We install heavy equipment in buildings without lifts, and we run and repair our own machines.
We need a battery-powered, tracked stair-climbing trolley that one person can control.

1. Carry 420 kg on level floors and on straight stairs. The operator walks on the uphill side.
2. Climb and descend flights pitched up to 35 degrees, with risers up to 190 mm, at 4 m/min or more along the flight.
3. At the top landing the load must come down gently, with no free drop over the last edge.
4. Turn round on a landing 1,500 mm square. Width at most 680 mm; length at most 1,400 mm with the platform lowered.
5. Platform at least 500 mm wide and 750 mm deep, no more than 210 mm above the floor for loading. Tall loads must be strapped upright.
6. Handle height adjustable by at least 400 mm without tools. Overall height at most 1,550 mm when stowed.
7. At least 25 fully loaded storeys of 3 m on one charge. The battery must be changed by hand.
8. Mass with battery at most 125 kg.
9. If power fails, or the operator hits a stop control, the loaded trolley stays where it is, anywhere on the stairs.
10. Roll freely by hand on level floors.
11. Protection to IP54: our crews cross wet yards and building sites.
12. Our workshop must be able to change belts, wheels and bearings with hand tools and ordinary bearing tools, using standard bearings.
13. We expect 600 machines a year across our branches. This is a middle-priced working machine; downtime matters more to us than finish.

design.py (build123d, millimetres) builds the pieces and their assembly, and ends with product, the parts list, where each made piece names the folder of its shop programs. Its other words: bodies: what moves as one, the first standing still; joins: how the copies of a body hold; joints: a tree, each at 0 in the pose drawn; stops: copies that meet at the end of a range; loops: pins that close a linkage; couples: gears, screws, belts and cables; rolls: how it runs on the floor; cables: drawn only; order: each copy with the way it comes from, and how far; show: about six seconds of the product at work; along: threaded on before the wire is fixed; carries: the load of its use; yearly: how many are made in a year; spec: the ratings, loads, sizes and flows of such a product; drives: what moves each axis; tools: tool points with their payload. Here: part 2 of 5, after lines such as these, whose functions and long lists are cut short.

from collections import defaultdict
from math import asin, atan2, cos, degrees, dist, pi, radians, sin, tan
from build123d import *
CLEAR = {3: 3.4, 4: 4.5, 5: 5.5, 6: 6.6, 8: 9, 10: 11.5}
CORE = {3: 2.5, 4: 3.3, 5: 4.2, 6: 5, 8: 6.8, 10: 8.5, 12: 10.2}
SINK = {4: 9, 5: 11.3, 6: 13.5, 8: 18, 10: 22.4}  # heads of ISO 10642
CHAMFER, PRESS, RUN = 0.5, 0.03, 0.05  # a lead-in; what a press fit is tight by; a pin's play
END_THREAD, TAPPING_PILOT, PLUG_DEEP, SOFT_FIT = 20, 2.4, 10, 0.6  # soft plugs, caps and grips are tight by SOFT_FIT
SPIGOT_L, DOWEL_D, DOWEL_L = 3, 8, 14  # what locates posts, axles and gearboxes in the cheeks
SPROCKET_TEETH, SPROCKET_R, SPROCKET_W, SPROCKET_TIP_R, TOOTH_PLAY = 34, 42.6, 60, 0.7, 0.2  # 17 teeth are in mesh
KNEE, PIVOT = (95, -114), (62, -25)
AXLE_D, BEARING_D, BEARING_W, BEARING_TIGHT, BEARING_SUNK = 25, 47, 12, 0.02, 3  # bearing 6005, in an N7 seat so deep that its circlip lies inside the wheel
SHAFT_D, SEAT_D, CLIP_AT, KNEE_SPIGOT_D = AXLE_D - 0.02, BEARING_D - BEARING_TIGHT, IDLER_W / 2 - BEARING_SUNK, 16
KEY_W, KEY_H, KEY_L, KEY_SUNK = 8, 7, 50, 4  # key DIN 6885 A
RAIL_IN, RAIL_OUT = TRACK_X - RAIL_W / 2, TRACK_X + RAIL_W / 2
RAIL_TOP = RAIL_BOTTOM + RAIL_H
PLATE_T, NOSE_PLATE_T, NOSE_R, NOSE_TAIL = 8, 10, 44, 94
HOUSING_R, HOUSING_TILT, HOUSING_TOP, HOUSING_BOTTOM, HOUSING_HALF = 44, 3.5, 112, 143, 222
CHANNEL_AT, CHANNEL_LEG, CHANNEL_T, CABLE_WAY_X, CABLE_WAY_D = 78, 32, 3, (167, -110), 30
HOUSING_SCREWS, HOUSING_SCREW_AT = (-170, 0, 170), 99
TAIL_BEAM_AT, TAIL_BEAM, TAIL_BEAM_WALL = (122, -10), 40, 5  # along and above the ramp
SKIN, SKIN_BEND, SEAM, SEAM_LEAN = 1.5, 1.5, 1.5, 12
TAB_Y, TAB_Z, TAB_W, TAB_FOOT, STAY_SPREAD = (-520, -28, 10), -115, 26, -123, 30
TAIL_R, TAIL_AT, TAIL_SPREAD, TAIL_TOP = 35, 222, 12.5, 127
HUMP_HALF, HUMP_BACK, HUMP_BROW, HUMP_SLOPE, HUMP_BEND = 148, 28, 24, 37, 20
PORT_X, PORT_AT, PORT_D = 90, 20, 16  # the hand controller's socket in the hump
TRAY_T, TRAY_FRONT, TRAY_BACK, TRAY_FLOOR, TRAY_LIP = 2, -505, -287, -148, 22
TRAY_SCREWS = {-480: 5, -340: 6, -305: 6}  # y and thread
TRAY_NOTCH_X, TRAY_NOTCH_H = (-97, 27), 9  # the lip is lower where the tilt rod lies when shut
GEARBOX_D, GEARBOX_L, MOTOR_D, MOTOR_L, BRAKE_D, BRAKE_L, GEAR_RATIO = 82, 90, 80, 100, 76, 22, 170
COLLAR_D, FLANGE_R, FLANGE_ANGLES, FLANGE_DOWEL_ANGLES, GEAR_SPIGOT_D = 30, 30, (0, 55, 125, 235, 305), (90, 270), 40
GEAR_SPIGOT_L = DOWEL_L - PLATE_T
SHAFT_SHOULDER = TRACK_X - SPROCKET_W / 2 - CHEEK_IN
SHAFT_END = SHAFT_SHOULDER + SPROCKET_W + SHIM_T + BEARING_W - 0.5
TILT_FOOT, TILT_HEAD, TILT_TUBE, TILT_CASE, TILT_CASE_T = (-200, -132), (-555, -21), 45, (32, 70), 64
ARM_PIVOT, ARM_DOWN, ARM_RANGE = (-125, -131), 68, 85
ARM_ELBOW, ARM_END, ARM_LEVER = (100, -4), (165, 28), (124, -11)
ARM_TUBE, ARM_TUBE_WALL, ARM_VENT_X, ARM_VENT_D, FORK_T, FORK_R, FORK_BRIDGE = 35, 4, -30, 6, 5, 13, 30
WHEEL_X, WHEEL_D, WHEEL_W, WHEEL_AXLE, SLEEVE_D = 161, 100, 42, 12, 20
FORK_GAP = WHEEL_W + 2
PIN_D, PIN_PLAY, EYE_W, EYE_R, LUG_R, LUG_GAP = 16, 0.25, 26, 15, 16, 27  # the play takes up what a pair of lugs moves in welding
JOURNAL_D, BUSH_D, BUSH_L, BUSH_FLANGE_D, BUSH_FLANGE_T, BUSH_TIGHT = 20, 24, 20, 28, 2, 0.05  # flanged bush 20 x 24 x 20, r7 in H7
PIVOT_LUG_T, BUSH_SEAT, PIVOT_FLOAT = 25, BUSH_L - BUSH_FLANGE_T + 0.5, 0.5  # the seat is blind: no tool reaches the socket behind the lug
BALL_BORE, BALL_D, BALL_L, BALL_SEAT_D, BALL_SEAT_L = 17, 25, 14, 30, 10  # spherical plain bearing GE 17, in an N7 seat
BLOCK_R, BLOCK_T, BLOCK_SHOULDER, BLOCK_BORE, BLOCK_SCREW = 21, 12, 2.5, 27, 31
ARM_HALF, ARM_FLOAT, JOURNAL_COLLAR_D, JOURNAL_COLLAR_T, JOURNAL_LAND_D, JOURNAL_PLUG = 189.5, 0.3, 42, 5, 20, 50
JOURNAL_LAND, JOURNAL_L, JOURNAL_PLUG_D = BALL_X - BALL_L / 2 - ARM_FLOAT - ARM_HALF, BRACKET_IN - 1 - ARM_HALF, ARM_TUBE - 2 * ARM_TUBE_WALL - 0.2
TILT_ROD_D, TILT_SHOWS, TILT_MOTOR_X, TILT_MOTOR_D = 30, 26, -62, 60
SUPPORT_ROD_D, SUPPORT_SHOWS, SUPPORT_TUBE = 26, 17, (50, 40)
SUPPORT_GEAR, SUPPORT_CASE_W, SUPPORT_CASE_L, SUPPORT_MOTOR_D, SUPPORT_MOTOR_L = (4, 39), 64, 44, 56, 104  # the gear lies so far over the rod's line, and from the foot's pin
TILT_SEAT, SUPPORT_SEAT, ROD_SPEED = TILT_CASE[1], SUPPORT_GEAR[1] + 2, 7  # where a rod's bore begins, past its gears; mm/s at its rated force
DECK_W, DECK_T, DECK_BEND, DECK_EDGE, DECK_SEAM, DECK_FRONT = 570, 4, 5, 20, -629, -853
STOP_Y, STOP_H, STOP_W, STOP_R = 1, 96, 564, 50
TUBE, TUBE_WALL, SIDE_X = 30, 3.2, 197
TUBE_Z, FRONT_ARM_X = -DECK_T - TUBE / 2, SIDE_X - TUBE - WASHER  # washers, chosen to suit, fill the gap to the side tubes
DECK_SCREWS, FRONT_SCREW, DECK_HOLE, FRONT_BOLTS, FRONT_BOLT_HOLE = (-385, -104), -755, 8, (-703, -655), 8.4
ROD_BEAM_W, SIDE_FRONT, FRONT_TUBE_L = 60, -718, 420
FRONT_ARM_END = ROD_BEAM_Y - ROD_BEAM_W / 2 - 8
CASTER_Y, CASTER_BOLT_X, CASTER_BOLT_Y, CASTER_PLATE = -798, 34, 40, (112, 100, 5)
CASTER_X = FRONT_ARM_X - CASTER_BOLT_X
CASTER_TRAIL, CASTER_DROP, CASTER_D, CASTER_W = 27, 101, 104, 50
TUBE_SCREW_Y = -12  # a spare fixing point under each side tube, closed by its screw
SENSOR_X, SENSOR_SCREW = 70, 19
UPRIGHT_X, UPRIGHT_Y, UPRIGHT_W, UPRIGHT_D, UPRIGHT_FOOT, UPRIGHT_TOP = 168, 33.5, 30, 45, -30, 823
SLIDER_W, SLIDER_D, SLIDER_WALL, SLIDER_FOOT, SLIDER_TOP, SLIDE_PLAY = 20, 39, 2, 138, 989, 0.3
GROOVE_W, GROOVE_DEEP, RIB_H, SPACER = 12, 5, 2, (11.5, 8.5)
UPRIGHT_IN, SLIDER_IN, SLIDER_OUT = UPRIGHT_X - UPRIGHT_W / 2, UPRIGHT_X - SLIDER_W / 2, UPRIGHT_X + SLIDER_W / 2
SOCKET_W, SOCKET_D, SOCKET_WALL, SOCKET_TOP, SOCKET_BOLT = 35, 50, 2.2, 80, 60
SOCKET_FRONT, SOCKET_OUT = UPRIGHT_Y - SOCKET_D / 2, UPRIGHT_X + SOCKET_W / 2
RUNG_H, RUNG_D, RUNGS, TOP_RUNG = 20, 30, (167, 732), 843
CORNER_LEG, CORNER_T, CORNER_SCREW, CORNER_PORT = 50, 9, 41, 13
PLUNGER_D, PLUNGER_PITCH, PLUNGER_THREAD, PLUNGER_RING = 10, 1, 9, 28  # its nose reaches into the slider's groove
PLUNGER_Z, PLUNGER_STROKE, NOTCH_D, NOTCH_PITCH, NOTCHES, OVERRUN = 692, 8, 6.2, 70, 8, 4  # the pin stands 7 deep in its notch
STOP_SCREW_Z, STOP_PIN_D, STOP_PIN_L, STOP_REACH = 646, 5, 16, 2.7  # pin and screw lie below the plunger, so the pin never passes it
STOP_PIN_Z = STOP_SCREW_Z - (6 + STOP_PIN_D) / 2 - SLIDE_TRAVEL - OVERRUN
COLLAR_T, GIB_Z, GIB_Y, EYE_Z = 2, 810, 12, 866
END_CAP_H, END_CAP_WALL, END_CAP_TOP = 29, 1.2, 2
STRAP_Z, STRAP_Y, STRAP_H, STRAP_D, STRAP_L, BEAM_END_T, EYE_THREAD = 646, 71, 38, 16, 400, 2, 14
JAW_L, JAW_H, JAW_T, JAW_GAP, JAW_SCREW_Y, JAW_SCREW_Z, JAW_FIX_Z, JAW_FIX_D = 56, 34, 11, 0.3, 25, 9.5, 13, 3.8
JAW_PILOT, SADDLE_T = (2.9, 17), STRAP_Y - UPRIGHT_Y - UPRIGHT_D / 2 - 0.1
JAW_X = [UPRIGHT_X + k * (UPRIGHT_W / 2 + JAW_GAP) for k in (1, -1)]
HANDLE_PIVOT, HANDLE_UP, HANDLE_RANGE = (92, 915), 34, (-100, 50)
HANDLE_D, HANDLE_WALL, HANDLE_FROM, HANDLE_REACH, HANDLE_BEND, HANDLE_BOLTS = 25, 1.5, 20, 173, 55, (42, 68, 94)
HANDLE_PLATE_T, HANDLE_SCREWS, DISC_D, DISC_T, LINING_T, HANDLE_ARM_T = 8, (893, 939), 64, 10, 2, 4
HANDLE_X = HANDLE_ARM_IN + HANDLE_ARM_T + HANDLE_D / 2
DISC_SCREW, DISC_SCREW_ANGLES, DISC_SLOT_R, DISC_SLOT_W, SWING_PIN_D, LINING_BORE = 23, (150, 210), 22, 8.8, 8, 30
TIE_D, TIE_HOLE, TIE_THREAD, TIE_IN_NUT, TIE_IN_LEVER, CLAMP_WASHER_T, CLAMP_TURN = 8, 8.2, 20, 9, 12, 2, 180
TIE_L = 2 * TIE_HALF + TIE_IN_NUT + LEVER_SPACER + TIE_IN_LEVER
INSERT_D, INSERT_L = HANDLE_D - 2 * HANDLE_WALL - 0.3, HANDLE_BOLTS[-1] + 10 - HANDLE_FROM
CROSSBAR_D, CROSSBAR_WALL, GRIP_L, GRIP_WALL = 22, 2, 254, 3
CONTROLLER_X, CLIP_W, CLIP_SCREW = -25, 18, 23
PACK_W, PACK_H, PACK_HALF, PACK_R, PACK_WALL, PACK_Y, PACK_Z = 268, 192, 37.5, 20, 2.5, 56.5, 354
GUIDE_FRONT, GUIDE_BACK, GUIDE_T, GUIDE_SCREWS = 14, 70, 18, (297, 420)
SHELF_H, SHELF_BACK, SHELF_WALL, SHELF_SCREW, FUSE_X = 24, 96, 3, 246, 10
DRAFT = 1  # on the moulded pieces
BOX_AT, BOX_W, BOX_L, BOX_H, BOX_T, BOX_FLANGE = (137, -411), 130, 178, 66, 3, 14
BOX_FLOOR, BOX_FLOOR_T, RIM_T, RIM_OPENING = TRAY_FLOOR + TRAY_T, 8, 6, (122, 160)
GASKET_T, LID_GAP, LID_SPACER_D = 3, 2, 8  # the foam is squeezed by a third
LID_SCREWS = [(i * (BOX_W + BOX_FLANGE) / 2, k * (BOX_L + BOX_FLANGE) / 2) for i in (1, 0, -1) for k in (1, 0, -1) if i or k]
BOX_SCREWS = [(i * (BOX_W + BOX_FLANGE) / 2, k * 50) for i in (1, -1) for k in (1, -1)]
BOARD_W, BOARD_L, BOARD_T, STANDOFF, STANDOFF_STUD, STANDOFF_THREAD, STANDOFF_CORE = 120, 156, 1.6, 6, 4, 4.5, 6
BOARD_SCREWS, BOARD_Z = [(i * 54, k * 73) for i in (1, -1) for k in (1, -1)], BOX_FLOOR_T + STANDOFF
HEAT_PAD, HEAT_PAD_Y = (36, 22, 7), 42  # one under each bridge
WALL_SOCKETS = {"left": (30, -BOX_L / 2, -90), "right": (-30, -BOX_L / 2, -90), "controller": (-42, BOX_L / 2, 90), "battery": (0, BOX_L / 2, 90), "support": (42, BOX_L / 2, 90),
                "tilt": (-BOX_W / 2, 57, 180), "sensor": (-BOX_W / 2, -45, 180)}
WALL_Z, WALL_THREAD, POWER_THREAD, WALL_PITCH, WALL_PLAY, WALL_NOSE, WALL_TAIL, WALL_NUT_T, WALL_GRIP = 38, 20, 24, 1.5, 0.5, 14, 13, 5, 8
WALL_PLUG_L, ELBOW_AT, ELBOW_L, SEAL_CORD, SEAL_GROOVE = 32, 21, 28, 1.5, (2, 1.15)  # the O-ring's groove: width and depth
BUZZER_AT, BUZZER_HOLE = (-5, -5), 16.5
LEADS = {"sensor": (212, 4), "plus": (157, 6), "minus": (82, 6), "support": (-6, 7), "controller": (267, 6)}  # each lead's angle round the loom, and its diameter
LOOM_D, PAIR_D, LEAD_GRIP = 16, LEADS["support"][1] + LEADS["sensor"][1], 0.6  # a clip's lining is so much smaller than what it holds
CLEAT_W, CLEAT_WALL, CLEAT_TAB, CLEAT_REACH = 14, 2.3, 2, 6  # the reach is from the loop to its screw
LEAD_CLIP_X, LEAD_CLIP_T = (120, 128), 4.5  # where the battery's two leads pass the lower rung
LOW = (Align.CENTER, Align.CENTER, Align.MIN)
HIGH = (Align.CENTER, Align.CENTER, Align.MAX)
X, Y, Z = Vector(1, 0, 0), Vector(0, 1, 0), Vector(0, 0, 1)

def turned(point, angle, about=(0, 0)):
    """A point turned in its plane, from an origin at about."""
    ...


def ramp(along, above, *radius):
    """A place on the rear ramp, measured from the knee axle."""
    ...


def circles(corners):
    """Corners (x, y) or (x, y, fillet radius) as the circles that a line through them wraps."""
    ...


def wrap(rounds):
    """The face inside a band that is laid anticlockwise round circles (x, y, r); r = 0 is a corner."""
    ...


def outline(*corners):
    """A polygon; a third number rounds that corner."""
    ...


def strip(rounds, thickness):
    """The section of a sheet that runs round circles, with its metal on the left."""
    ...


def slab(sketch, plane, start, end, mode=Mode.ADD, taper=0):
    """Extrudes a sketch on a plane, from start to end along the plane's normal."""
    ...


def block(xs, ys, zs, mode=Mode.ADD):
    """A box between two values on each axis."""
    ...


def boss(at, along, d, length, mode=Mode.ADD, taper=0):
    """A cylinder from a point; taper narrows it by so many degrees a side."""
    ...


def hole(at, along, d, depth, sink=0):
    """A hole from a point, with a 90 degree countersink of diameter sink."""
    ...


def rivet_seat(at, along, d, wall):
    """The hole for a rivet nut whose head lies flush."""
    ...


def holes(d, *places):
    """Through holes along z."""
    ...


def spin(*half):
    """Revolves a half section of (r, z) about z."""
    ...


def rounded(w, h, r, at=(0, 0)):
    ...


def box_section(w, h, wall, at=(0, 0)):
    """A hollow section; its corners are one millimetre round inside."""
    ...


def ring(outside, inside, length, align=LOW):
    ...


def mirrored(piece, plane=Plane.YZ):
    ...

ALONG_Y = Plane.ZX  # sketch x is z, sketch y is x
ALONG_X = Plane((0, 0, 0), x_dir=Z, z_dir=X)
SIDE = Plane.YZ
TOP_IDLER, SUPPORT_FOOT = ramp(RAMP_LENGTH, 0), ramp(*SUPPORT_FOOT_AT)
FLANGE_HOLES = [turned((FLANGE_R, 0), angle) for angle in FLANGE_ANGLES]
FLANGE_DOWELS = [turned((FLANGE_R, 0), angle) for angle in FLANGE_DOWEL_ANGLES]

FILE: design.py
def make_nose_housing():
    with BuildPart() as part:
        slab(strip([(HOUSING_TOP, HOUSING_R, 0), (0, 0, HOUSING_R), (HOUSING_BOTTOM, -HOUSING_R, 0)], SKIN), SIDE, -HOUSING_HALF, HOUSING_HALF)
        for x in HOUSING_SCREWS:
            hole((x, HOUSING_SCREW_AT, -HOUSING_R), Z, CLEAR[5], SKIN)
    return part.part


TAIL_UNDER = TAIL_BEAM_AT[1] - TAIL_BEAM / 2 - SKIN
TAIL_CENTRE = (TAIL_AT, TAIL_UNDER + TAIL_R)


def tail_top(forward):
    """A place on the rear housing's top, so far ahead of its round end; along and above the ramp."""
    return turned((-forward, TAIL_R), -TAIL_SPREAD, TAIL_CENTRE)


def make_rear_housing():
    with BuildPart() as part:
        slab(strip([(TAIL_BEAM_AT[0] - TAIL_BEAM / 2, TAIL_UNDER, 0), (*TAIL_CENTRE, TAIL_R), (*tail_top(TAIL_TOP), 0)], SKIN), SIDE, -HOUSING_HALF, HOUSING_HALF)
        slab(outline(tail_top(TAIL_TOP + 5), turned((0, -5), -TAIL_SPREAD, tail_top(TAIL_TOP + 5)), turned((0, -5), -TAIL_SPREAD, tail_top(HUMP_BACK + 6)), turned((0, 1), -TAIL_SPREAD, tail_top(HUMP_BACK + 6)),
                     turned((0, 1), -TAIL_SPREAD, tail_top(TAIL_TOP))), SIDE, 4 - HUMP_HALF, HUMP_HALF - 4, Mode.SUBTRACT)
        for x in HOUSING_SCREWS:
            hole((x, TAIL_BEAM_AT[0], TAIL_UNDER), Z, CLEAR[5], SKIN)
    return part.part


HUMP_FOOT, HUMP_HEEL = ramp(*tail_top(TAIL_TOP - 2)), ramp(*tail_top(HUMP_BACK))
HUMP = [(HUMP_FOOT[0], HUMP_BROW), (HUMP_FOOT[0] + HUMP_SLOPE, HUMP_HEEL[1] + SKIN, HUMP_BEND), (HUMP_HEEL[0], HUMP_HEEL[1] + SKIN)]
HUMP_ANGLE = degrees(atan2(HUMP[1][1] - HUMP_BROW, HUMP_SLOPE))
PORT = turned((PORT_AT, 0), HUMP_ANGLE, HUMP[0])


def make_hump():
    """Roofs the support rod's motor."""
    with BuildPart() as part:
        extrude(strip(circles(HUMP[::-1]), SKIN), amount=2 * (HUMP_HALF - SKIN))
        hole((*PORT, HUMP_HALF - SKIN + PORT_X), turned((0, -1, 0), HUMP_ANGLE), PORT_D + 0.3, SKIN)
    return part.part


def make_hump_side():
    with BuildPart() as part:
        extrude(outline(*HUMP[::-1], HUMP_FOOT, HUMP_HEEL), amount=SKIN)
    return part.part


def make_tray():
    bend, back = 2 * TRAY_T, TRAY_BACK - 3 * TRAY_T
    with BuildPart() as part:
        slab(strip(circles([(-RAIL_IN, RAIL_TOP), (-RAIL_IN, TRAY_FLOOR, bend), (RAIL_IN, TRAY_FLOOR, bend), (RAIL_IN, RAIL_TOP)]), TRAY_T), Plane.XZ, -back, -TRAY_FRONT)
        slab(strip(circles([(back - 1, TRAY_FLOOR), (TRAY_BACK, TRAY_FLOOR, bend), (TRAY_BACK, TRAY_FLOOR + TRAY_LIP)]), TRAY_T), SIDE, 6 - RAIL_IN, RAIL_IN - 6)
        block(TRAY_NOTCH_X, (back, TRAY_BACK), (TRAY_FLOOR + TRAY_NOTCH_H, TRAY_FLOOR + TRAY_LIP), Mode.SUBTRACT)
        for y, d in TRAY_SCREWS.items():
            hole((RAIL_IN, y, TAB_Z), -X, CLEAR[d], 2 * RAIL_IN)
        holes(CLEAR[5], *((BOX_AT[0] + x, BOX_AT[1] + y) for x, y in BOX_SCREWS))
    return part.part


# ================================================================ control box
def make_box_floor():
    """Spreads the board's heat into the tray. No hole goes through it inside the walls."""
    with BuildPart() as part:
        extrude(rounded(BOX_W + 2 * BOX_FLANGE, BOX_L + 8, 3), amount=BOX_FLOOR_T)
        holes(5, *BOX_SCREWS)
        for at in BOARD_SCREWS:
            hole((*at, BOX_FLOOR_T), -Z, 3, STANDOFF_THREAD)
            hole((*at, BOX_FLOOR_T), -Z, CORE[3], STANDOFF_CORE)
    return part.part


def wall_socket(name):
    """Where a socket sits on the outside of the wall, the way that it looks, and its thread."""
    x, y, heading = WALL_SOCKETS[name]
    return Vector(x, y, WALL_Z), Vector(turned((1, 0), heading)), POWER_THREAD if name == "battery" else WALL_THREAD


def wall_holes(end):
    return [(at, -out, d + WALL_PLAY, BOX_T) for at, out, d in map(wall_socket, WALL_SOCKETS) if at.Y * end > 0]


def box_wall(end):
    """The front (-1) or the rear half (1) of the walls."""
    w, l, bend = end * BOX_W / 2, end * BOX_L / 2, 2 * BOX_T
    with BuildPart() as part:
        slab(strip(circles([(w, 0), (w, l, bend), (-w, l, bend), (-w, 0)]), BOX_T), Plane.XY, BOX_FLOOR_T, BOX_H - RIM_T)
        for seat in wall_holes(end):
            hole(*seat)
    return part.part


def make_box_front():
    return box_wall(-1)


def make_box_back():
    return box_wall(1)


def panel_socket(d):
    """It goes in from inside with its short lead, and seals by an O-ring in its flange; z = 0 is the wall's outside."""
    r, groove, floor = d / 2, d / 2 + SEAL_GROOVE[0], -BOX_T - SEAL_GROOVE[1]
    with BuildPart() as part:
        spin((0, -WALL_TAIL), (r - 1, -WALL_TAIL), (r - 1, -2 * BOX_T), (r + 3, -2 * BOX_T), (r + 3, -BOX_T), (groove, -BOX_T), (groove, floor), (r, floor),
             (r, WALL_NOSE - CHAMFER), (r - CHAMFER, WALL_NOSE), (0, WALL_NOSE))
    return part.part


def coupling_ring(d):
    """The ring that screws a plug onto its socket; z = 0 is its mouth."""
    spin((d / 2, 0), (d / 2 + 2.5, 0), (d / 2 + 2.5, 14, 1), (0, 14), (0, WALL_GRIP), (d / 2, WALL_GRIP))


def straight_plug(d):
    with BuildPart() as part:
        coupling_ring(d)
        boss(Z * 14, Z, d - 1, WALL_PLUG_L - 14, taper=8)
    return part.part


def make_box_socket():
    return panel_socket(WALL_THREAD)


def make_power_socket():
    return panel_socket(POWER_THREAD)


def make_box_plug():
    return straight_plug(WALL_THREAD)


def make_power_plug():
    return straight_plug(POWER_THREAD)


def make_angle_plug():
    """Its lead leaves along x."""
    with BuildPart() as part:
        coupling_ring(WALL_THREAD)
        spin((0, 14), (9, 14), (9, ELBOW_AT + 9, 3), (0, ELBOW_AT + 9))
        boss(Z * ELBOW_AT, X, 13, ELBOW_L, taper=3)
    return part.part


def make_socket_nut():
    return nut(WALL_THREAD, 24, WALL_NUT_T)


def make_power_nut():
    return nut(POWER_THREAD, 30, WALL_NUT_T)


def box_top(thickness, screw_hole):
    """What rim, gasket and lid share. The screws stand outside the seal."""
    extrude(rounded(BOX_W + 2 * BOX_FLANGE, BOX_L + 2 * BOX_FLANGE, BOX_FLANGE / 2), amount=thickness)
    holes(screw_hole, *LID_SCREWS)


def make_box_rim():
    with BuildPart() as part:
        box_top(RIM_T, 4)
        extrude(rounded(*RIM_OPENING, 3), amount=RIM_T, mode=Mode.SUBTRACT)
    return part.part


def make_box_gasket():
    """Closed-cell foam, drawn at its free thickness."""
    with BuildPart() as part:
        box_top(GASKET_T, LID_SPACER_D)
        extrude(rounded(*RIM_OPENING, 3), amount=GASKET_T, mode=Mode.SUBTRACT)
    return part.part


def make_lid_spacer():
    return ring(LID_SPACER_D, CLEAR[4], LID_GAP)


def make_box_lid():
    with BuildPart() as part:
        box_top(BOX_T, CLEAR[4])
        holes(BUZZER_HOLE, BUZZER_AT)
    return part.part


def make_standoff():
    with BuildPart() as part:
        hexagon(5.5, 0, STANDOFF)
        boss((0, 0, 0), -Z, 3, STANDOFF_STUD)
        hole(Z * STANDOFF, -Z, 3, STANDOFF - 1)
    return part.part


def make_heat_pad():
    with BuildPart() as part:
        Box(*HEAT_PAD, align=LOW)
    return part.part


def make_main_board():
    with BuildPart() as part:
        Box(BOARD_W, BOARD_L, BOARD_T, align=LOW)
        holes(3.2, *BOARD_SCREWS)
    return part.part


def make_buzzer():
    with BuildPart() as part:
        extrude(rounded(42, 42, 3), amount=12)
        boss((0, 0, 0), -Z, 16, 8)
        hole(Z * 12, -Z, 5, 3)
    return part.part


def p_clip(d):
    """A rubber-lined loop round leads that run along y; z = 0 is the face that it is screwed to, and its tab points to -x."""
    r = (d - LEAD_GRIP) / 2 + CLEAT_WALL
    with BuildPart() as part:
        boss((0, -CLEAT_W / 2, r), Y, 2 * r, CLEAT_W)
        block((-r - 2 * CLEAT_REACH, 0), (-CLEAT_W / 2, CLEAT_W / 2), (0, CLEAT_TAB))
        hole((0, -CLEAT_W / 2, r), Y, d - LEAD_GRIP, CLEAT_W)
        holes(CLEAR[5], (-r - CLEAT_REACH, 0))
    return part.part


def make_cleat():
    return p_clip(LOOM_D)


def make_small_cleat():
    return p_clip(PAIR_D)


def make_lead_clip():
    screw_x = UPRIGHT_IN - CORNER_PORT
    with BuildPart() as part:
        block((LEAD_CLIP_X[0] - LEAD_CLIP_T, screw_x + 6), (-CLEAT_W / 2, CLEAT_W / 2), (0, LEAD_CLIP_T))
        block((LEAD_CLIP_X[0] - LEAD_CLIP_T, LEAD_CLIP_X[1] + LEAD_CLIP_T), (-CLEAT_W / 2, CLEAT_W / 2), (0, 2 * LEAD_CLIP_T))
        for x in LEAD_CLIP_X:
            hole((x, -CLEAT_W / 2, LEAD_CLIP_T), Y, LEADS["plus"][1] - LEAD_GRIP, CLEAT_W)
        holes(CLEAR[5], (screw_x, 0))
    return part.part


def make_grommet():
    """It is slit, and goes round its lead once the plug is through the hole. z = 0 is the face of the sheet that it lines."""
    r, lip = CABLE_WAY_D / 2, 2
    with BuildPart() as part:
        spin((r - 4, -lip), (r + lip, -lip), (r + lip, 0), (r, 0), (r, CHANNEL_T), (r + lip, CHANNEL_T), (r + lip, CHANNEL_T + lip), (r - 4, CHANNEL_T + lip))
    return part.part


def make_port():
    """Circular socket, with the plug of the hand controller's lead in it; z = 0 is the panel's outside."""
    with BuildPart() as part:
        spin((0, -12), (PORT_D / 2, -12), (PORT_D / 2, 0), (10, 0), (10, 2), (8, 2), (8, 5), (9.5, 5), (9.5, 15), (7, 16), (6, 28), (3.5, 34), (0, 34))
    return part.part


def make_tilt_sensor():
    with BuildPart() as part:
        extrude(rounded(28, 24, 3), amount=14)
        extrude(rounded(2 * SENSOR_SCREW + 10, 24, 3), amount=3)
        holes(CLEAR[3], (SENSOR_SCREW, 0), (-SENSOR_SCREW, 0))
    return part.part


# ================================================================ gearmotors and push rods: bought units
def make_gearbox():
    """z = 0 is the flange; the motor lies toward -z."""
    with BuildPart() as part:
        Cylinder(GEARBOX_D / 2, GEARBOX_L, align=HIGH)
        chamfer(part.edges().filter_by(GeomType.CIRCLE), 1)
        spigot = (GEAR_SPIGOT_D - PRESS) / 2
        spin((0, 0), (spigot, 0), (spigot, GEAR_SPIGOT_L - CHAMFER), (spigot - CHAMFER, GEAR_SPIGOT_L), (0, GEAR_SPIGOT_L))
        hole(Z * GEAR_SPIGOT_L, -Z, COLLAR_D + 0.1, GEAR_SPIGOT_L + 22)
        hole(-Z * 22, -Z, 66, GEARBOX_L - 28)
        Hole(8)
        for at in FLANGE_HOLES:
            hole((*at, 0), -Z, 6, 14)
        for at in FLANGE_DOWELS:
            hole((*at, 0), -Z, DOWEL_D + PRESS, GEAR_SPIGOT_L + 1, DOWEL_D + 2 * CHAMFER)
    return part.part


def make_gearbox_output():
    """The shaft with its planet stages, whose teeth are not drawn."""
    key = rounded(KEY_L, KEY_W - PRESS, KEY_W / 2 - PRESS, (SHAFT_SHOULDER + SPROCKET_W / 2, 0))
    with BuildPart() as part:
        spin((0, -45), (7.5, -45), (7.5, 7 - GEARBOX_L), (32.5, 7 - GEARBOX_L), (32.5, -22.1), (COLLAR_D / 2, -22.1), (COLLAR_D / 2, SHAFT_SHOULDER), (SHAFT_D / 2, SHAFT_SHOULDER),
             (SHAFT_D / 2, SHAFT_END - CHAMFER), (SHAFT_D / 2 - CHAMFER, SHAFT_END), (0, SHAFT_END))
        slab(key, ALONG_X, AXLE_D / 2 - KEY_SUNK, AXLE_D, Mode.SUBTRACT)
        hole(Z * SHAFT_END, -Z, 6, 18)
    return part.part


def make_key():
    with BuildPart() as part:
        extrude(rounded(KEY_L, KEY_W, KEY_W / 2 - 0.01), amount=KEY_H)
    return part.part


def make_drive_motor():
    with BuildPart() as part:
        Cylinder(MOTOR_D / 2, MOTOR_L, align=HIGH)
        chamfer(part.edges().filter_by(GeomType.CIRCLE), 1)
        block((MOTOR_D / 2 - 6, MOTOR_D / 2 + 10), (-12, 12), (30 - MOTOR_L, 4 - MOTOR_L))
        hole(-Z * 8, -Z, 57, MOTOR_L - 16)
        Hole(5.05)
    return part.part


def make_motor_rotor():
    """Armature, commutator, brake disc and sun pinion on one shaft."""
    end = -MOTOR_L
    with BuildPart() as part:
        boss(Z * (end - 8), Z, 10, MOTOR_L + 8)
        boss(Z * 0.2, Z, 13, 24)
        boss(Z * -0.2, Z, 10, 1)
        boss(-Z * 12, -Z, 56, MOTOR_L - 40)
        boss(Z * (end + 9), Z, 28, 16)
        boss(Z * (end - 3), -Z, 56, 5)
    return part.part


def make_motor_brake():
    with BuildPart() as part:
        Cylinder(BRAKE_D / 2, BRAKE_L, align=HIGH)
        hole((0, 0, 0), -Z, 60, 8.3)
    return part.part


def rod_eye(z, neck):
    """A push rod's eye at z, on a tongue that reaches to neck."""
    slab(wrap([(0, z, EYE_R), *((y, neck, 0) for y in ((EYE_R, -EYE_R) if neck > z else (-EYE_R, EYE_R)))]), SIDE, -EYE_W / 2, EYE_W / 2)
    hole((-EYE_W / 2, 0, z), X, PIN_D, EYE_W)


TILT_SHUT = dist(TILT_FOOT, TILT_HEAD)
SUPPORT_SHUT = dist(SUPPORT_FOOT, turned(ARM_LEVER, 0, ARM_PIVOT))


def make_tilt_actuator():
    """z runs from the foot's pin toward the rod; the motor lies beside the tube."""
    with BuildPart() as part:
        slab(rounded(132, TILT_CASE_T, 22, (-33, 0)), Plane.XY, *TILT_CASE)
        fillet(part.edges().group_by(Axis.Z)[0] + part.edges().group_by(Axis.Z)[-1], 4)
        slab(rounded(TILT_TUBE, TILT_TUBE, 9), Plane.XY, TILT_CASE[1], TILT_SHUT - TILT_SHOWS)
        boss((TILT_MOTOR_X, 0, TILT_CASE[1]), Z, TILT_MOTOR_D, 160)
        fillet(part.edges().filter_by(GeomType.CIRCLE).filter_by(lambda e: e.radius == TILT_MOTOR_D / 2).sort_by(Axis.Z)[-1], 12)
        rod_eye(0, TILT_CASE[0] + 1)
        hole(Z * TILT_SEAT, Z, TILT_ROD_D + 0.1, TILT_SHUT)
    return part.part


def make_support_actuator():
    """z runs from the foot's pin toward the rod; the motor drives it through a worm from the side."""
    with BuildPart() as part:
        slab(rounded(SUPPORT_MOTOR_D, SUPPORT_CASE_L, 18, SUPPORT_GEAR), SIDE, -SUPPORT_CASE_W / 2, SUPPORT_CASE_W / 2)
        boss((-SUPPORT_CASE_W / 2, *SUPPORT_GEAR), -X, SUPPORT_MOTOR_D, SUPPORT_MOTOR_L)
        fillet(part.edges().filter_by(GeomType.CIRCLE).sort_by(Axis.X)[0], 6)
        slab(rounded(*SUPPORT_TUBE, 6), Plane.XY, SUPPORT_GEAR[1], SUPPORT_SHUT - SUPPORT_SHOWS)
        rod_eye(0, SUPPORT_GEAR[1] - SUPPORT_CASE_L / 2 + 3)
        hole(Z * SUPPORT_SEAT, Z, SUPPORT_ROD_D + 0.1, SUPPORT_SHUT)
    return part.part


def push_rod(length, d, shows):
    """z = 0 is the pin in its eye. When it is drawn in, so much of it stays outside its tube."""
    neck = shows - 1
    with BuildPart() as part:
        boss(-Z * neck, -Z, d, length - shows)
        hole(-Z * 40, -Z, d - 8, length)
        rod_eye(0, -neck)
    return part.part


def make_tilt_rod():
    return push_rod(TILT_SHUT - TILT_SEAT, TILT_ROD_D, TILT_SHOWS)


def make_support_rod():
    return push_rod(SUPPORT_SHUT - SUPPORT_SEAT, SUPPORT_ROD_D, SUPPORT_SHOWS)


# ================================================================ support arm
def make_arm_tube():
    """The journals close its ends; a hole vents it in welding and plating."""
    with BuildPart() as part:
        extrude(box_section(ARM_TUBE, ARM_TUBE, ARM_TUBE_WALL), amount=2 * ARM_HALF)
        hole((-ARM_TUBE / 2, 0, ARM_HALF + ARM_VENT_X), X, ARM_VENT_D, ARM_TUBE_WALL)
    return part.part


def make_arm_journal():
    """Its collar stops on the tube's end, closes it, and is welded all round from behind, away from the bearing. z = 0 lies on the tube."""
    plug, collar, land, j = JOURNAL_PLUG_D / 2, JOURNAL_COLLAR_D / 2, JOURNAL_LAND_D / 2, (BALL_BORE - RUN) / 2
    with BuildPart() as part:
        spin((0, -JOURNAL_PLUG), (plug - 1, -JOURNAL_PLUG), (plug, 1 - JOURNAL_PLUG), (plug, 0), (collar, 0), (collar, JOURNAL_COLLAR_T), (land, JOURNAL_COLLAR_T), (land, JOURNAL_LAND),
             (j, JOURNAL_LAND), (j, JOURNAL_L - 1), (j - 1, JOURNAL_L), (0, JOURNAL_L))
    return part.part


def saddle(*rounds):
    """A plate's outline that begins against the arm's tube."""
    half = ARM_TUBE / 2
    return wrap([(half, -half, 0), *rounds, (half, half, 0)])


def make_fork_plate():
    with BuildPart() as part:
        extrude(saddle((*ARM_ELBOW, FORK_R), (*ARM_END, FORK_R), (ARM_ELBOW[0] - 8, ARM_ELBOW[1] + 3 * FORK_R + 6, -2 * FORK_R)), amount=FORK_T)
        holes(WHEEL_AXLE + 0.3, ARM_END)
    return part.part

def make_fork_bridge():
    """Ties a wheel's two fork plates together at their elbow."""
    with BuildPart() as part:
        Box(FORK_GAP, FORK_BRIDGE, FORK_T, align=LOW)
    return part.part


def make_arm_lever():
    with BuildPart() as part:
        extrude(saddle((*ARM_LEVER, EYE_R)), amount=PLATE_T)
        holes(PIN_D, ARM_LEVER)
    return part.part


def make_arm_block():
    """Its bearing aligns itself, and so takes up what the arm and the frame move in welding. z = 0 lies on the bracket."""
    with BuildPart() as part:
        extrude(wrap([(-BLOCK_SCREW, 0, 12), (0, 0, BLOCK_R), (BLOCK_SCREW, 0, 12), (0, 0, BLOCK_R)]), amount=BLOCK_T)
        Hole(BLOCK_BORE / 2)
        hole(Z * BLOCK_T, -Z, BALL_SEAT_D - BEARING_TIGHT, BLOCK_T - BLOCK_SHOULDER, BALL_SEAT_D + 2 * CHAMFER)
        for k in (1, -1):
            hole((k * BLOCK_SCREW, 0, BLOCK_T), -Z, CLEAR[8], BLOCK_T, SINK[8])
    return part.part


def make_pivot_ball():
    with BuildPart() as part:
        Sphere(BALL_D / 2)
        Box(BALL_D, BALL_D, BALL_L, mode=Mode.INTERSECT)
        Hole(BALL_BORE / 2)
    return part.part


def make_pivot_ring():
    with BuildPart() as part:
        Cylinder(BALL_SEAT_D / 2, BALL_SEAT_L)
        Sphere((BALL_D + RUN) / 2, mode=Mode.SUBTRACT)
    return part.part


def make_bush():
    r, end = (BUSH_D + BUSH_TIGHT) / 2, BUSH_FLANGE_T - BUSH_L
    with BuildPart() as part:
        spin((JOURNAL_D / 2, end), (r - CHAMFER, end), (r, end + CHAMFER), (r, 0), (BUSH_FLANGE_D / 2, 0), (BUSH_FLANGE_D / 2, BUSH_FLANGE_T), (JOURNAL_D / 2, BUSH_FLANGE_T))
    return part.part


def make_support_tyre():
    with BuildPart() as part:
        spin((42, -WHEEL_W / 2), (WHEEL_D / 2, -WHEEL_W / 2, 5), (WHEEL_D / 2, WHEEL_W / 2, 5), (42, WHEEL_W / 2))
    return part.part


def make_support_hub():
    with BuildPart() as part:
        Cylinder(42, WHEEL_W)
        dish = Plane.XZ * outline((16, WHEEL_W), (18, WHEEL_W / 3), (35, WHEEL_W / 3), (38, WHEEL_W))
        for side in (dish, dish.mirror(Plane.XY)):
            revolve(side, Axis.Z, mode=Mode.SUBTRACT)
        with PolarLocations(26.5, 6):
            Hole(6.5)
        Hole(SLEEVE_D / 2 + 0.05)
    return part.part


def make_wheel_sleeve():
    return ring(SLEEVE_D, WHEEL_AXLE + 0.2, FORK_GAP)


# ================================================================ deck
def deck_section():
    half, bend = DECK_W / 2, DECK_BEND + DECK_T
    return strip(circles([(half, -DECK_EDGE), (half, 0, bend), (-half, 0, bend), (-half, -DECK_EDGE)]), DECK_T)


def make_main_deck():
    """The load stop is folded up from it, behind two relief slots."""
    edge_end, neck = STOP_Y - DECK_BEND - DECK_T, DECK_W / 2 - DECK_BEND - DECK_T - 2
    with BuildPart() as part:
        slab(strip(circles([(edge_end, -DECK_T), (STOP_Y + DECK_T, -DECK_T, DECK_BEND + DECK_T), (STOP_Y + DECK_T, STOP_H)]), DECK_T), SIDE, -STOP_W / 2, STOP_W / 2)
        fillet(part.edges().filter_by(Axis.Y).group_by(Axis.Z)[-1], STOP_R)
        for k in (1, -1):
            block((k * neck, k * DECK_W), (edge_end, STOP_Y - DECK_BEND), (-DECK_T, 0), Mode.SUBTRACT)
        slab(deck_section(), Plane.XZ, -edge_end, -DECK_SEAM - 0.5)
        for y in DECK_SCREWS:
            for k in (1, -1):
                hole((k * SIDE_X, y, 0), -Z, DECK_HOLE, DECK_T, SINK[6])
    return part.part


def make_front_deck():
    with BuildPart() as part:
        slab(deck_section(), Plane.XZ, 0.5 - DECK_SEAM, -DECK_FRONT)
        for k in (1, -1):
            hole((k * FRONT_ARM_X, FRONT_SCREW, 0), -Z, DECK_HOLE, DECK_T, SINK[6])
    return part.part


def make_side_tube():
    with BuildPart() as part:
        slab(box_section(TUBE, TUBE, TUBE_WALL), ALONG_Y, SIDE_FRONT, SOCKET_FRONT)
        for y in DECK_SCREWS:
            hole((0, y, TUBE / 2), -Z, CLEAR[6], TUBE)
        for y in FRONT_BOLTS:
            hole((TUBE / 2, y, 0), -X, FRONT_BOLT_HOLE, TUBE)
        hole((0, TUBE_SCREW_Y, -TUBE / 2), Z, 5, TUBE_WALL)
    return part.part


def make_rear_tube():
    with BuildPart() as part:
        slab(box_section(TUBE, TUBE, TUBE_WALL), SIDE, TUBE / 2 - SIDE_X, SIDE_X - TUBE / 2)
        for k in (1, -1):
            hole((SENSOR_X + k * SENSOR_SCREW, TUBE / 2, 0), -Y, 3, TUBE_WALL)
    return part.part


def make_rod_beam():
    with BuildPart() as part:
        slab(box_section(ROD_BEAM_W, TUBE, TUBE_WALL), SIDE, TUBE / 2 - SIDE_X, SIDE_X - TUBE / 2)
    return part.part


def make_socket():
    with BuildPart() as part:
        slab(rounded(SOCKET_W, SOCKET_D, SOCKET_WALL + 1).cut(rounded(SOCKET_W - 2 * SOCKET_WALL, SOCKET_D - 2 * SOCKET_WALL, 1)), Plane.XY, TUBE_Z - TUBE / 2, SOCKET_TOP)
        hole((SOCKET_W / 2, 0, SOCKET_BOLT), -X, CLEAR[8], SOCKET_W)
    return part.part


def pivot_lug_blank():
    with BuildPart() as part:
        extrude(wrap([(*PIVOT, 23), (UPRIGHT_Y + 10, 28, 8), (SOCKET_FRONT, 36, 0), (SOCKET_FRONT, TUBE_Z - TUBE / 2 - 4, 0)]), amount=PIVOT_LUG_T)
    return part.part


def make_pivot_lug_left():
    """The bush's seat is bored from the outside after welding, and ends inside the plate."""
    with BuildPart() as part:
        add(pivot_lug_blank())
        hole((*PIVOT, PIVOT_LUG_T), -Z, BUSH_D, BUSH_SEAT, BUSH_D + 2 * CHAMFER)
    return part.part


def make_pivot_lug_right():
    return mirrored(make_pivot_lug_left(), Plane.XY.offset(PIVOT_LUG_T / 2))


def make_front_tube():
    with BuildPart() as part:
        slab(box_section(TUBE, TUBE, TUBE_WALL), SIDE, -FRONT_TUBE_L / 2, FRONT_TUBE_L / 2)
        for x in (CASTER_X + CASTER_BOLT_X, CASTER_X - CASTER_BOLT_X):
            for k in (1, -1):
                rivet_seat((k * x, 0, -TUBE / 2), Z, 8, TUBE_WALL)
    return part.part


def make_square_plug():
    side = TUBE - 2 * TUBE_WALL + SOFT_FIT
    with BuildPart() as part:
        slab(rounded(side, side, 1), Plane.XY, 0, -PLUG_DEEP)
        chamfer(part.edges().group_by(Axis.Z)[0], CHAMFER)
        slab(rounded(side - 5, side - 5, 1), Plane.XY, -2, -PLUG_DEEP, Mode.SUBTRACT)
    return part.part


def make_caster_tube():
    with BuildPart() as part:
        slab(box_section(TUBE, TUBE, TUBE_WALL), SIDE, TUBE / 2 - FRONT_ARM_X, FRONT_ARM_X - TUBE / 2)
        for k in (1, -1):
            rivet_seat((k * (CASTER_X - CASTER_BOLT_X), 0, -TUBE / 2), Z, 8, TUBE_WALL)
    return part.part


def make_front_arm():
    with BuildPart() as part:
        slab(box_section(TUBE, TUBE, TUBE_WALL), ALONG_Y, DECK_FRONT + TUBE, FRONT_ARM_END)
        rivet_seat((0, FRONT_SCREW, TUBE / 2), -Z, 6, TUBE_WALL)
        rivet_seat((0, CASTER_Y + CASTER_BOLT_Y, -TUBE / 2), Z, 8, TUBE_WALL)
        for y in FRONT_BOLTS:
            hole((TUBE / 2, y, 0), -X, FRONT_BOLT_HOLE, TUBE)
    return part.part


def make_caster_plate():
    with BuildPart() as part:
        slab(rounded(*CASTER_PLATE[:2], 8), Plane.XY, 0, -CASTER_PLATE[2])
        with GridLocations(2 * CASTER_BOLT_X, 2 * CASTER_BOLT_Y, 2, 2):
            Hole(CLEAR[8] / 2)
        boss((0, 0, 0), -Z, 62, 11)
        boss((0, 0, 0), -Z, 16, 16.1)
        boss(-Z * 16.1, -Z, 26, 4)
    return part.part


def make_caster_fork():
    inside = CASTER_W / 2 + 1
    leg = outline((-23, -16), (-CASTER_TRAIL - 18, -CASTER_DROP - 13, 6), (-CASTER_TRAIL + 14, -CASTER_DROP - 13, 8), (25, -16))
    with BuildPart() as part:
        boss(-Z * 11.1, -Z, 76, 4.9)
        Hole(8.05)
        for k in (1, -1):
            slab(leg, SIDE, k * inside, k * (inside + 4))
            with BuildSketch(SIDE.offset(k * (inside + 4))):
                with Locations((-CASTER_TRAIL, -CASTER_DROP)):
                    RegularPolygon(8.5, 6, major_radius=False)
            extrude(amount=k * 8)
        boss((-inside, -CASTER_TRAIL, -CASTER_DROP), X, 12, 2 * inside)
    return part.part


def make_caster_wheel():
    w, r = CASTER_W / 2, CASTER_D / 2
    with BuildPart() as part:
        spin((6.05, -w), (r - 4, -w, 5), (r + 1, 0, 70), (r - 4, w, 5), (6.05, w))
    return part.part


# ================================================================ backrest
CAVITY_W, CAVITY_D = SLIDER_W + 2 * SLIDE_PLAY, SLIDER_D + 2 * SLIDE_PLAY
RIB_FACE = CAVITY_W / 2 - RIB_H
HOLDER_SCREWS = (SHELF_SCREW, *GUIDE_SCREWS)
CORNER_SCREWS = (RUNGS[0] - RUNG_H / 2 - CORNER_SCREW, RUNGS[1] + RUNG_H / 2 + CORNER_SCREW)


def upright_section():
    """+x is outward. A rib inside the inner wall gives its screws their thread."""
    with BuildSketch() as section:
        RectangleRounded(UPRIGHT_W, UPRIGHT_D, 2)
        RectangleRounded(CAVITY_W, CAVITY_D, 1, mode=Mode.SUBTRACT)
        with Locations((-CAVITY_W / 2, 0)):
            Rectangle(2 * RIB_H, GROOVE_W - 1)
        with Locations((-UPRIGHT_W / 2, 0)):
            Rectangle(1, 8, mode=Mode.SUBTRACT)
    return section.sketch


def make_upright():
    wall, face = UPRIGHT_W / 2 - RIB_FACE, -UPRIGHT_W / 2
    with BuildPart() as part:
        slab(upright_section(), Plane.XY, UPRIGHT_FOOT, UPRIGHT_TOP)
        hole((face, 0, SOCKET_BOLT), X, CLEAR[8], UPRIGHT_W)
        hole((face, 0, PLUNGER_Z), X, PLUNGER_D, wall)
        for z in (*CORNER_SCREWS, STOP_SCREW_Z):
            hole((face, 0, z), X, 6, wall)
        for k in (1, -1):
            hole((face, k * GIB_Y, GIB_Z), X, 4, wall)
        for z in HOLDER_SCREWS:
            hole((-face, 0, z), -X, 12, wall)
            hole((-RIB_FACE, 0, z), -X, CLEAR[4], wall, SINK[4])
    return part.part


def slider_section():
    """Two chambers, and between the grooves a solid core for the notches and screws."""
    with BuildSketch() as section:
        RectangleRounded(SLIDER_W, SLIDER_D, 1.5)
        RectangleRounded(SLIDER_W - 2 * SLIDER_WALL, SLIDER_D - 2 * SLIDER_WALL, 1, mode=Mode.SUBTRACT)
        Rectangle(SLIDER_W, GROOVE_W + 2 * SLIDER_WALL)
        with GridLocations(SLIDER_W, 0, 2, 1):
            Rectangle(2 * GROOVE_DEEP, GROOVE_W, mode=Mode.SUBTRACT)
    return section.sketch


def make_slider():
    floor = GROOVE_DEEP - SLIDER_W / 2
    with BuildPart() as part:
        slab(slider_section(), Plane.XY, SLIDER_FOOT, SLIDER_TOP)
        for k in range(NOTCHES):
            hole((floor, 0, PLUNGER_Z - k * NOTCH_PITCH), X, NOTCH_D, -2 * floor)
        for z, d in ((STOP_PIN_Z, STOP_PIN_D - PRESS), (TOP_RUNG, CLEAR[8]), (EYE_Z, CLEAR[8]), *((z, CLEAR[6]) for z in HANDLE_SCREWS)):
            hole((floor, 0, z), X, d, -2 * floor)
    return part.part


def make_groove_spacer():
    # Fills the slider's groove where a screw draws across it
    return ring(*SPACER, GROOVE_DEEP)


def make_collar():
    with BuildPart() as part:
        extrude(rounded(UPRIGHT_W, UPRIGHT_D, 2), amount=COLLAR_T)
        extrude(rounded(CAVITY_W, CAVITY_D, 1), amount=COLLAR_T, mode=Mode.SUBTRACT)
    return part.part


def make_end_cap():
    with BuildPart() as part:
        extrude(rounded(SLIDER_W + 2 * END_CAP_WALL, SLIDER_D + 2 * END_CAP_WALL, 1.5 + END_CAP_WALL), amount=END_CAP_H)
        fillet(part.edges().group_by(Axis.Z)[-1], 1)
        extrude(rounded(SLIDER_W - SOFT_FIT, SLIDER_D - SOFT_FIT, 1.5), amount=END_CAP_H - END_CAP_TOP, mode=Mode.SUBTRACT)
    return part.part


def ported_section(long, short, web, port):
    """Two chambers, and between them a web with a screw port."""
    chamber = (long - web) / 2 - 2.5
    with BuildSketch() as section:
        RectangleRounded(long, short, 1.5)
        with GridLocations(web + chamber, 0, 2, 1):
            RectangleRounded(chamber, short - 5, 1, mode=Mode.SUBTRACT)
        Circle(port / 2, mode=Mode.SUBTRACT)
    return section.sketch


def rung_section():
    return ported_section(RUNG_D, RUNG_H, 12, CORE[8])


def make_rung():
    with BuildPart() as part:
        slab(rung_section(), SIDE, -UPRIGHT_IN, UPRIGHT_IN)
        for k in (1, -1):
            hole((k * (UPRIGHT_IN - CORNER_SCREW), 0, RUNG_H / 2), -Z, 6, RUNG_H)
    return part.part


def make_top_rung():
    with BuildPart() as part:
        slab(rung_section(), SIDE, -SLIDER_IN, SLIDER_IN)
        for k in (1, -1):
            hole(X * k * SLIDER_IN, -X * k, 8, END_THREAD)
    return part.part


def corner_section():
    root = CORNER_SCREW - 10
    with BuildSketch() as section:
        add(outline((0, 0), (CORNER_LEG, 0), (CORNER_LEG, CORNER_T, 1), (root, CORNER_T, 2), (CORNER_T, root, 2), (CORNER_T, CORNER_LEG, 1), (0, CORNER_LEG)))
        with Locations((CORNER_PORT, CORNER_PORT)):
            Circle(CORE[5] / 2, mode=Mode.SUBTRACT)
    return section.sketch


def make_corner_bracket():
    with BuildPart() as part:
        extrude(corner_section(), amount=RUNG_D / 2, both=True)
        hole((CORNER_PORT, CORNER_PORT, RUNG_D / 2), -Z, 5, RUNG_D)
        hole((CORNER_SCREW, CORNER_T, 0), -Y, CLEAR[6], CORNER_T)
        hole((CORNER_T, CORNER_SCREW, 0), -X, CLEAR[6], CORNER_T)
    return part.part


def hexagon(across, start, end):
    with BuildSketch() as face:
        RegularPolygon(across / 2, 6, major_radius=False)
    slab(face.sketch, Plane.XY, start, end)


def make_plunger():
    """Index plunger for thin walls; z = 0 is the upright's inner face."""
    with BuildPart() as part:
        boss((0, 0, 0), -Z, PLUNGER_D, PLUNGER_THREAD)
        hexagon(PLUNGER_D + 2, 0, 6)
        boss(Z * 6, Z, 11, 10)
        Hole(3.03)
    return part.part


def make_plunger_pin():
    tip = -PLUNGER_THREAD - PLUNGER_STROKE
    with BuildPart() as part:
        spin((0, tip), (3 - CHAMFER, tip), (3, tip + CHAMFER), (3, 16), (4, 16), (4, 21.5), (0, 21.5))
        with Locations(Plane(Z * PLUNGER_RING, z_dir=X)):
            Torus(8, 0.7)
    return part.part


def eye(base_d, base_h, ring_r, wire_r, centre):
    boss((0, 0, 0), Z, base_d, base_h, taper=12)
    with Locations(Plane(Z * centre, z_dir=X)):
        Torus(ring_r, wire_r)


def make_eye_nut():
    with BuildPart() as part:
        eye(20, 12, 14, 3.5, 24)
        hole((0, 0, 0), Z, 8, 10)
    return part.part


def make_eye_bolt():
    with BuildPart() as part:
        eye(12, 5, 8, 1.8, 11.5)
        boss((0, 0, 0), -Z, 6, 13)
    return part.part


def make_hole_plug():
    with BuildPart() as part:
        spin((0, -4), (5.7, -4), (6 + SOFT_FIT / 2, -3), (6 + SOFT_FIT / 2, 0), (9, 0), (9, 0.5), (6, 1), (0, 1))
    return part.part


def strap_beam_section():
    return ported_section(STRAP_H, STRAP_D, 10, CORE[6])


JAW_FIX_X = [x + k * JAW_T / 2 for x, k in zip(JAW_X, (1, -1))]


def make_strap_beam():
    with BuildPart() as part:
        slab(strap_beam_section(), ALONG_X, -STRAP_L / 2, STRAP_L / 2)
        for k in (1, -1):
            hole(X * k * STRAP_L / 2, -X * k, 6, EYE_THREAD)
            for x in (*JAW_FIX_X, UPRIGHT_X):
                for z in (JAW_FIX_Z, -JAW_FIX_Z):
                    hole((k * x, STRAP_D / 2, z), -Y, JAW_FIX_D, STRAP_D)
    return part.part


def make_beam_end():
    with BuildPart() as part:
        extrude(rounded(STRAP_D, STRAP_H, 1.5), amount=BEAM_END_T)
        Hole(CLEAR[6] / 2)
    return part.part


def make_saddle():
    """Lies between two jaws, and passes the strap's pull into the back of the upright. z = 0 lies on the beam."""
    with BuildPart() as part:
        Box(UPRIGHT_W, STRAP_H, SADDLE_T, align=LOW)
        holes(JAW_PILOT[0], (0, JAW_FIX_Z), (0, -JAW_FIX_Z))
    return part.part


def make_jaw(tapped=True):
    """One of four that hold the strap beam on the uprights. x runs forward from the beam, z away from the upright."""
    wall = 3
    with BuildPart() as part:
        slab(rounded(JAW_L, JAW_H, 1.5, (JAW_L / 2, 0)), Plane.XY, 0, JAW_T, taper=DRAFT / 2)
        slab(rounded(13, JAW_H - 15, 1, (wall + 6.5, 0)), Plane.XY, JAW_T, wall, Mode.SUBTRACT, DRAFT)
        slab(rounded(12, JAW_H - 2 * wall, 1, (JAW_SCREW_Y + 11, 0)), Plane.XY, JAW_T, wall, Mode.SUBTRACT, DRAFT)
        slab(rounded(8, 10, 1, (JAW_SCREW_Y - 2, 0)), Plane.XY, 0, JAW_T - wall, Mode.SUBTRACT, DRAFT)
        slab(rounded(2.5, JAW_H - 2 * wall, 1, (JAW_PILOT[1] + 2.75, 0)), Plane.XY, 0, JAW_T - wall, Mode.SUBTRACT, DRAFT)
        slab(rounded(8, JAW_H - 2 * wall, 1, (JAW_L - wall - 4, 0)), Plane.XY, 0, JAW_T - wall, Mode.SUBTRACT, DRAFT)
        for k in (1, -1):
            boss((JAW_SCREW_Y, k * JAW_SCREW_Z, 0), Z, 4 if tapped else CORE[4] - 0.1, JAW_T, Mode.SUBTRACT, 0 if tapped else DRAFT)
            hole((0, k * JAW_FIX_Z, JAW_T / 2), X, *JAW_PILOT)
    return part.part


# ================================================================ handle
DISC_SCREWS = [turned((DISC_SCREW, 0), angle, HANDLE_PIVOT) for angle in DISC_SCREW_ANGLES]


def make_handle_plate():
    y = UPRIGHT_Y - SLIDER_D / 2 + 3
    low, high = HANDLE_SCREWS[0] - 9, HANDLE_SCREWS[1] + 9
    with BuildPart() as part:
        extrude(wrap([(y + 4, low + 4, 4), (*HANDLE_PIVOT, DISC_D / 2 - 1), (y + 32, high - 8, 8), (y + 4, high - 4, 4)]), amount=HANDLE_PLATE_T)
        holes(6, *((UPRIGHT_Y, z) for z in HANDLE_SCREWS))
        holes(TIE_HOLE, HANDLE_PIVOT)
        holes(CLEAR[5], *DISC_SCREWS)
    return part.part


def make_crossbar():
    return ring(CROSSBAR_D, CROSSBAR_D - 2 * CROSSBAR_WALL, 2 * SLIDER_OUT)


DISC_SLACK = degrees((DISC_SLOT_W - SWING_PIN_D) / 2 / DISC_SLOT_R)
DISC_SLOT = (HANDLE_UP + HANDLE_RANGE[0] + DISC_SLACK, HANDLE_UP + HANDLE_RANGE[1] - DISC_SLACK)


def make_clamp_disc():
    """Its slot ends the handle's swing."""
    with BuildPart() as part:
        with BuildSketch():
            Circle(DISC_D / 2)
            with BuildLine(mode=Mode.PRIVATE) as path:
                CenterArc((0, 0), DISC_SLOT_R, DISC_SLOT[0], DISC_SLOT[1] - DISC_SLOT[0])
            SlotArc(path.edges()[0], DISC_SLOT_W, mode=Mode.SUBTRACT)
        extrude(amount=DISC_T)
        Hole(TIE_HOLE / 2)
        holes(5, *(turned((DISC_SCREW, 0), angle) for angle in DISC_SCREW_ANGLES))
    return part.part


def make_lining():
    with BuildPart() as part:
        add(ring(DISC_D - 2, LINING_BORE, LINING_T))
        holes(SWING_PIN_D + 0.5, (DISC_SLOT_R, 0))
    return part.part


def handle_arm(tie_hole):
    """y runs from the pivot along the handle; the flange lies under the tube."""
    t, top, start, end = HANDLE_ARM_T, HANDLE_D / 2, DISC_D / 2 + 2, HANDLE_BOLTS[-1] + 10
    under = -top - t
    with BuildPart() as part:
        slab(strip(circles([(0, top), (0, under, 2 * t), (t + HANDLE_D - 2, under)]), t), Plane.XZ, -start, -end)
        boss((0, 0, 0), X, DISC_D, t)
        block((0, t), (0, start), (under + 2 * t + 1, top))
        hole((0, 0, 0), X, tie_hole, t)
        hole((0, DISC_SLOT_R, 0), X, SWING_PIN_D, t)
        for y in HANDLE_BOLTS:
            hole((t + HANDLE_D / 2, y, under), Z, CLEAR[6], t)
    return part.part


def make_handle_arm_left():
    """Its thread, with the dome nut jammed against it, keeps the tie rod from turning."""
    return handle_arm(TIE_D)


def make_handle_arm_right():
    return mirrored(handle_arm(TIE_HOLE))


def make_tie_rod():
    """The handle's axle. It runs through the crossbar, so that one lever squeezes both linings."""
    return dowel(TIE_D, TIE_L)


def make_handle():
    with BuildPart() as part:
        with BuildLine() as path:
            FilletPolyline((HANDLE_X, HANDLE_FROM), (HANDLE_X, HANDLE_REACH), (-HANDLE_X, HANDLE_REACH), (-HANDLE_X, HANDLE_FROM), radius=HANDLE_BEND)
        with BuildSketch(Plane((HANDLE_X, HANDLE_FROM, 0), z_dir=Y)):
            Circle(HANDLE_D / 2)
            Circle(HANDLE_D / 2 - HANDLE_WALL, mode=Mode.SUBTRACT)
        sweep(path=path.line)
        holes(CLEAR[6], *((k * HANDLE_X, y) for y in HANDLE_BOLTS for k in (1, -1)))
    return part.part


def make_handle_insert():
    """Closes the tube's end, and keeps the bolts from crushing it."""
    with BuildPart() as part:
        add(dowel(INSERT_D, INSERT_L))
        for y in HANDLE_BOLTS:
            hole((-INSERT_D / 2, 0, y - HANDLE_FROM), X, CLEAR[6], INSERT_D)
    return part.part


def make_handle_grip():
    return ring(HANDLE_D + 2 * GRIP_WALL, HANDLE_D - SOFT_FIT, GRIP_L)


def make_crossbar_grip():
    return ring(CROSSBAR_D + 2 * GRIP_WALL, CROSSBAR_D - SOFT_FIT, GRIP_L)


def make_clamp_lever():
    with BuildPart() as part:
        spin((0, 0), (7, 0), (7, 10), (9.5, 12), (9.5, 32, 4), (0, 32))
        with BuildSketch(Plane((0, 0, 24), x_dir=Y, z_dir=X)):
            RectangleRounded(15, 11, 4)
        with BuildSketch(Plane((72, 0, 38), x_dir=Y, z_dir=X)):
            RectangleRounded(12, 8, 3)
        loft()
        hole((0, 0, 0), Z, 8, 20)
    return part.part


# y, half width, underside and top of the controller's case, from the middle of the grip
CONTROLLER = [(-146, 16, 49, 64), (-140, 27, 46, 66), (-124, 36, 43, 68), (-95, 41, 38, 70), (-60, 43, 31, 72), (-30, 43, 27, 75), (0, 42, 27, 77), (20, 36, 29, 76), (27, 26, 33, 73)]
JOYSTICK_AT, CRADLE_TOP, CASE_SCREWS, CASE_THREAD = (0, -11, 74), 27, [(0, -110, 42), (0, -51, 31)], 8
CRADLE_SCREWS, CRADLE_THREAD = [(0, CLIP_SCREW), (0, -CLIP_SCREW), (28, -CLIP_SCREW), (-22, -CLIP_SCREW)], 18


def make_controller():
    with BuildPart() as part:
        for y, half, low, high in CONTROLLER:
            with BuildSketch(Plane((0, y, (low + high) / 2), x_dir=X, z_dir=Y)):
                RectangleRounded(2 * half, high - low, min(11, (high - low) / 3))
        loft()
        block((-45, 45), (-45, 30), (0, CRADLE_TOP + 1), Mode.SUBTRACT)
        slab(rounded(44, 46, 4, (0, -100)), Plane.XY, 67, 80, Mode.SUBTRACT)
        slab(rounded(22, 44, 10, (0, -78)), Plane.XY, 20, 44, Mode.SUBTRACT)
        for x in (22, -22):
            hole((x, -125, 30), Z, 6, 18)
        for at in CASE_SCREWS:
            hole(at, -Z, 7, 5)
            hole(at, Z, 3, CASE_THREAD)
        hole(JOYSTICK_AT, Z, 46, 10)
    return part.part


def make_joystick():
    with BuildPart() as part:
        spin((0, 0), (22.8, 0), (22.8, 5), (15, 8), (21, 11), (12, 15), (20, 18), (6, 29), (5, 33), (7.5, 46), (6.5, 56, 3), (0, 56))
    return part.part


def make_cradle():
    """Carries the controller on the grip, and beside it the keys for the support wheels and the stop button."""
    grip = HANDLE_D + 2 * GRIP_WALL
    with BuildPart() as part:
        slab(outline((-28, 0.5), (28, 0.5), (30, CRADLE_TOP + 1), (-40, CRADLE_TOP + 1), (-40, CRADLE_TOP - 5)), SIDE, -38, 44)
        slab(outline((-52, 22), (-26, 17), (12, 17), (-8, 89, 2), (-46, 72, 2)), SIDE, 44, 57)
        boss((50.5, -2, 58), (0, 1, 0.27), 11, 9)
        hole(-X * 50, X, grip, 120)
        for at in CRADLE_SCREWS:
            hole((*at, 0), Z, 5, CRADLE_THREAD)
    return part.part


def make_cradle_clip():
    grip = HANDLE_D + 2 * GRIP_WALL
    with BuildPart() as part:
        boss(-X * CLIP_W / 2, X, grip + 6, CLIP_W)
        block((-CLIP_W / 2, CLIP_W / 2), (-CLIP_SCREW - 5, CLIP_SCREW + 5), (-4.5, 0))
        block((-CLIP_W, CLIP_W), (-grip, grip), (-0.5, grip), Mode.SUBTRACT)
        hole(-X * CLIP_W, X, grip, 2 * CLIP_W)
        holes(CLEAR[5], (0, CLIP_SCREW), (0, -CLIP_SCREW))
    return part.part


# ================================================================ battery
def carrying_loop():
    """The loop's outline, and the opening for the fingers."""
    top = PACK_H / 2
    return (outline((-66, top - 2), (66, top - 2), (66, top), (54, top + 4, 10), (47, top + 38, 28), (0, top + 56, 80), (-47, top + 38, 28), (-54, top + 4, 10), (-66, top)),
            wrap([(-24, top + 20, 13), (0, top + 44, 39), (24, top + 20, 13), (0, top - 12, 50)]))
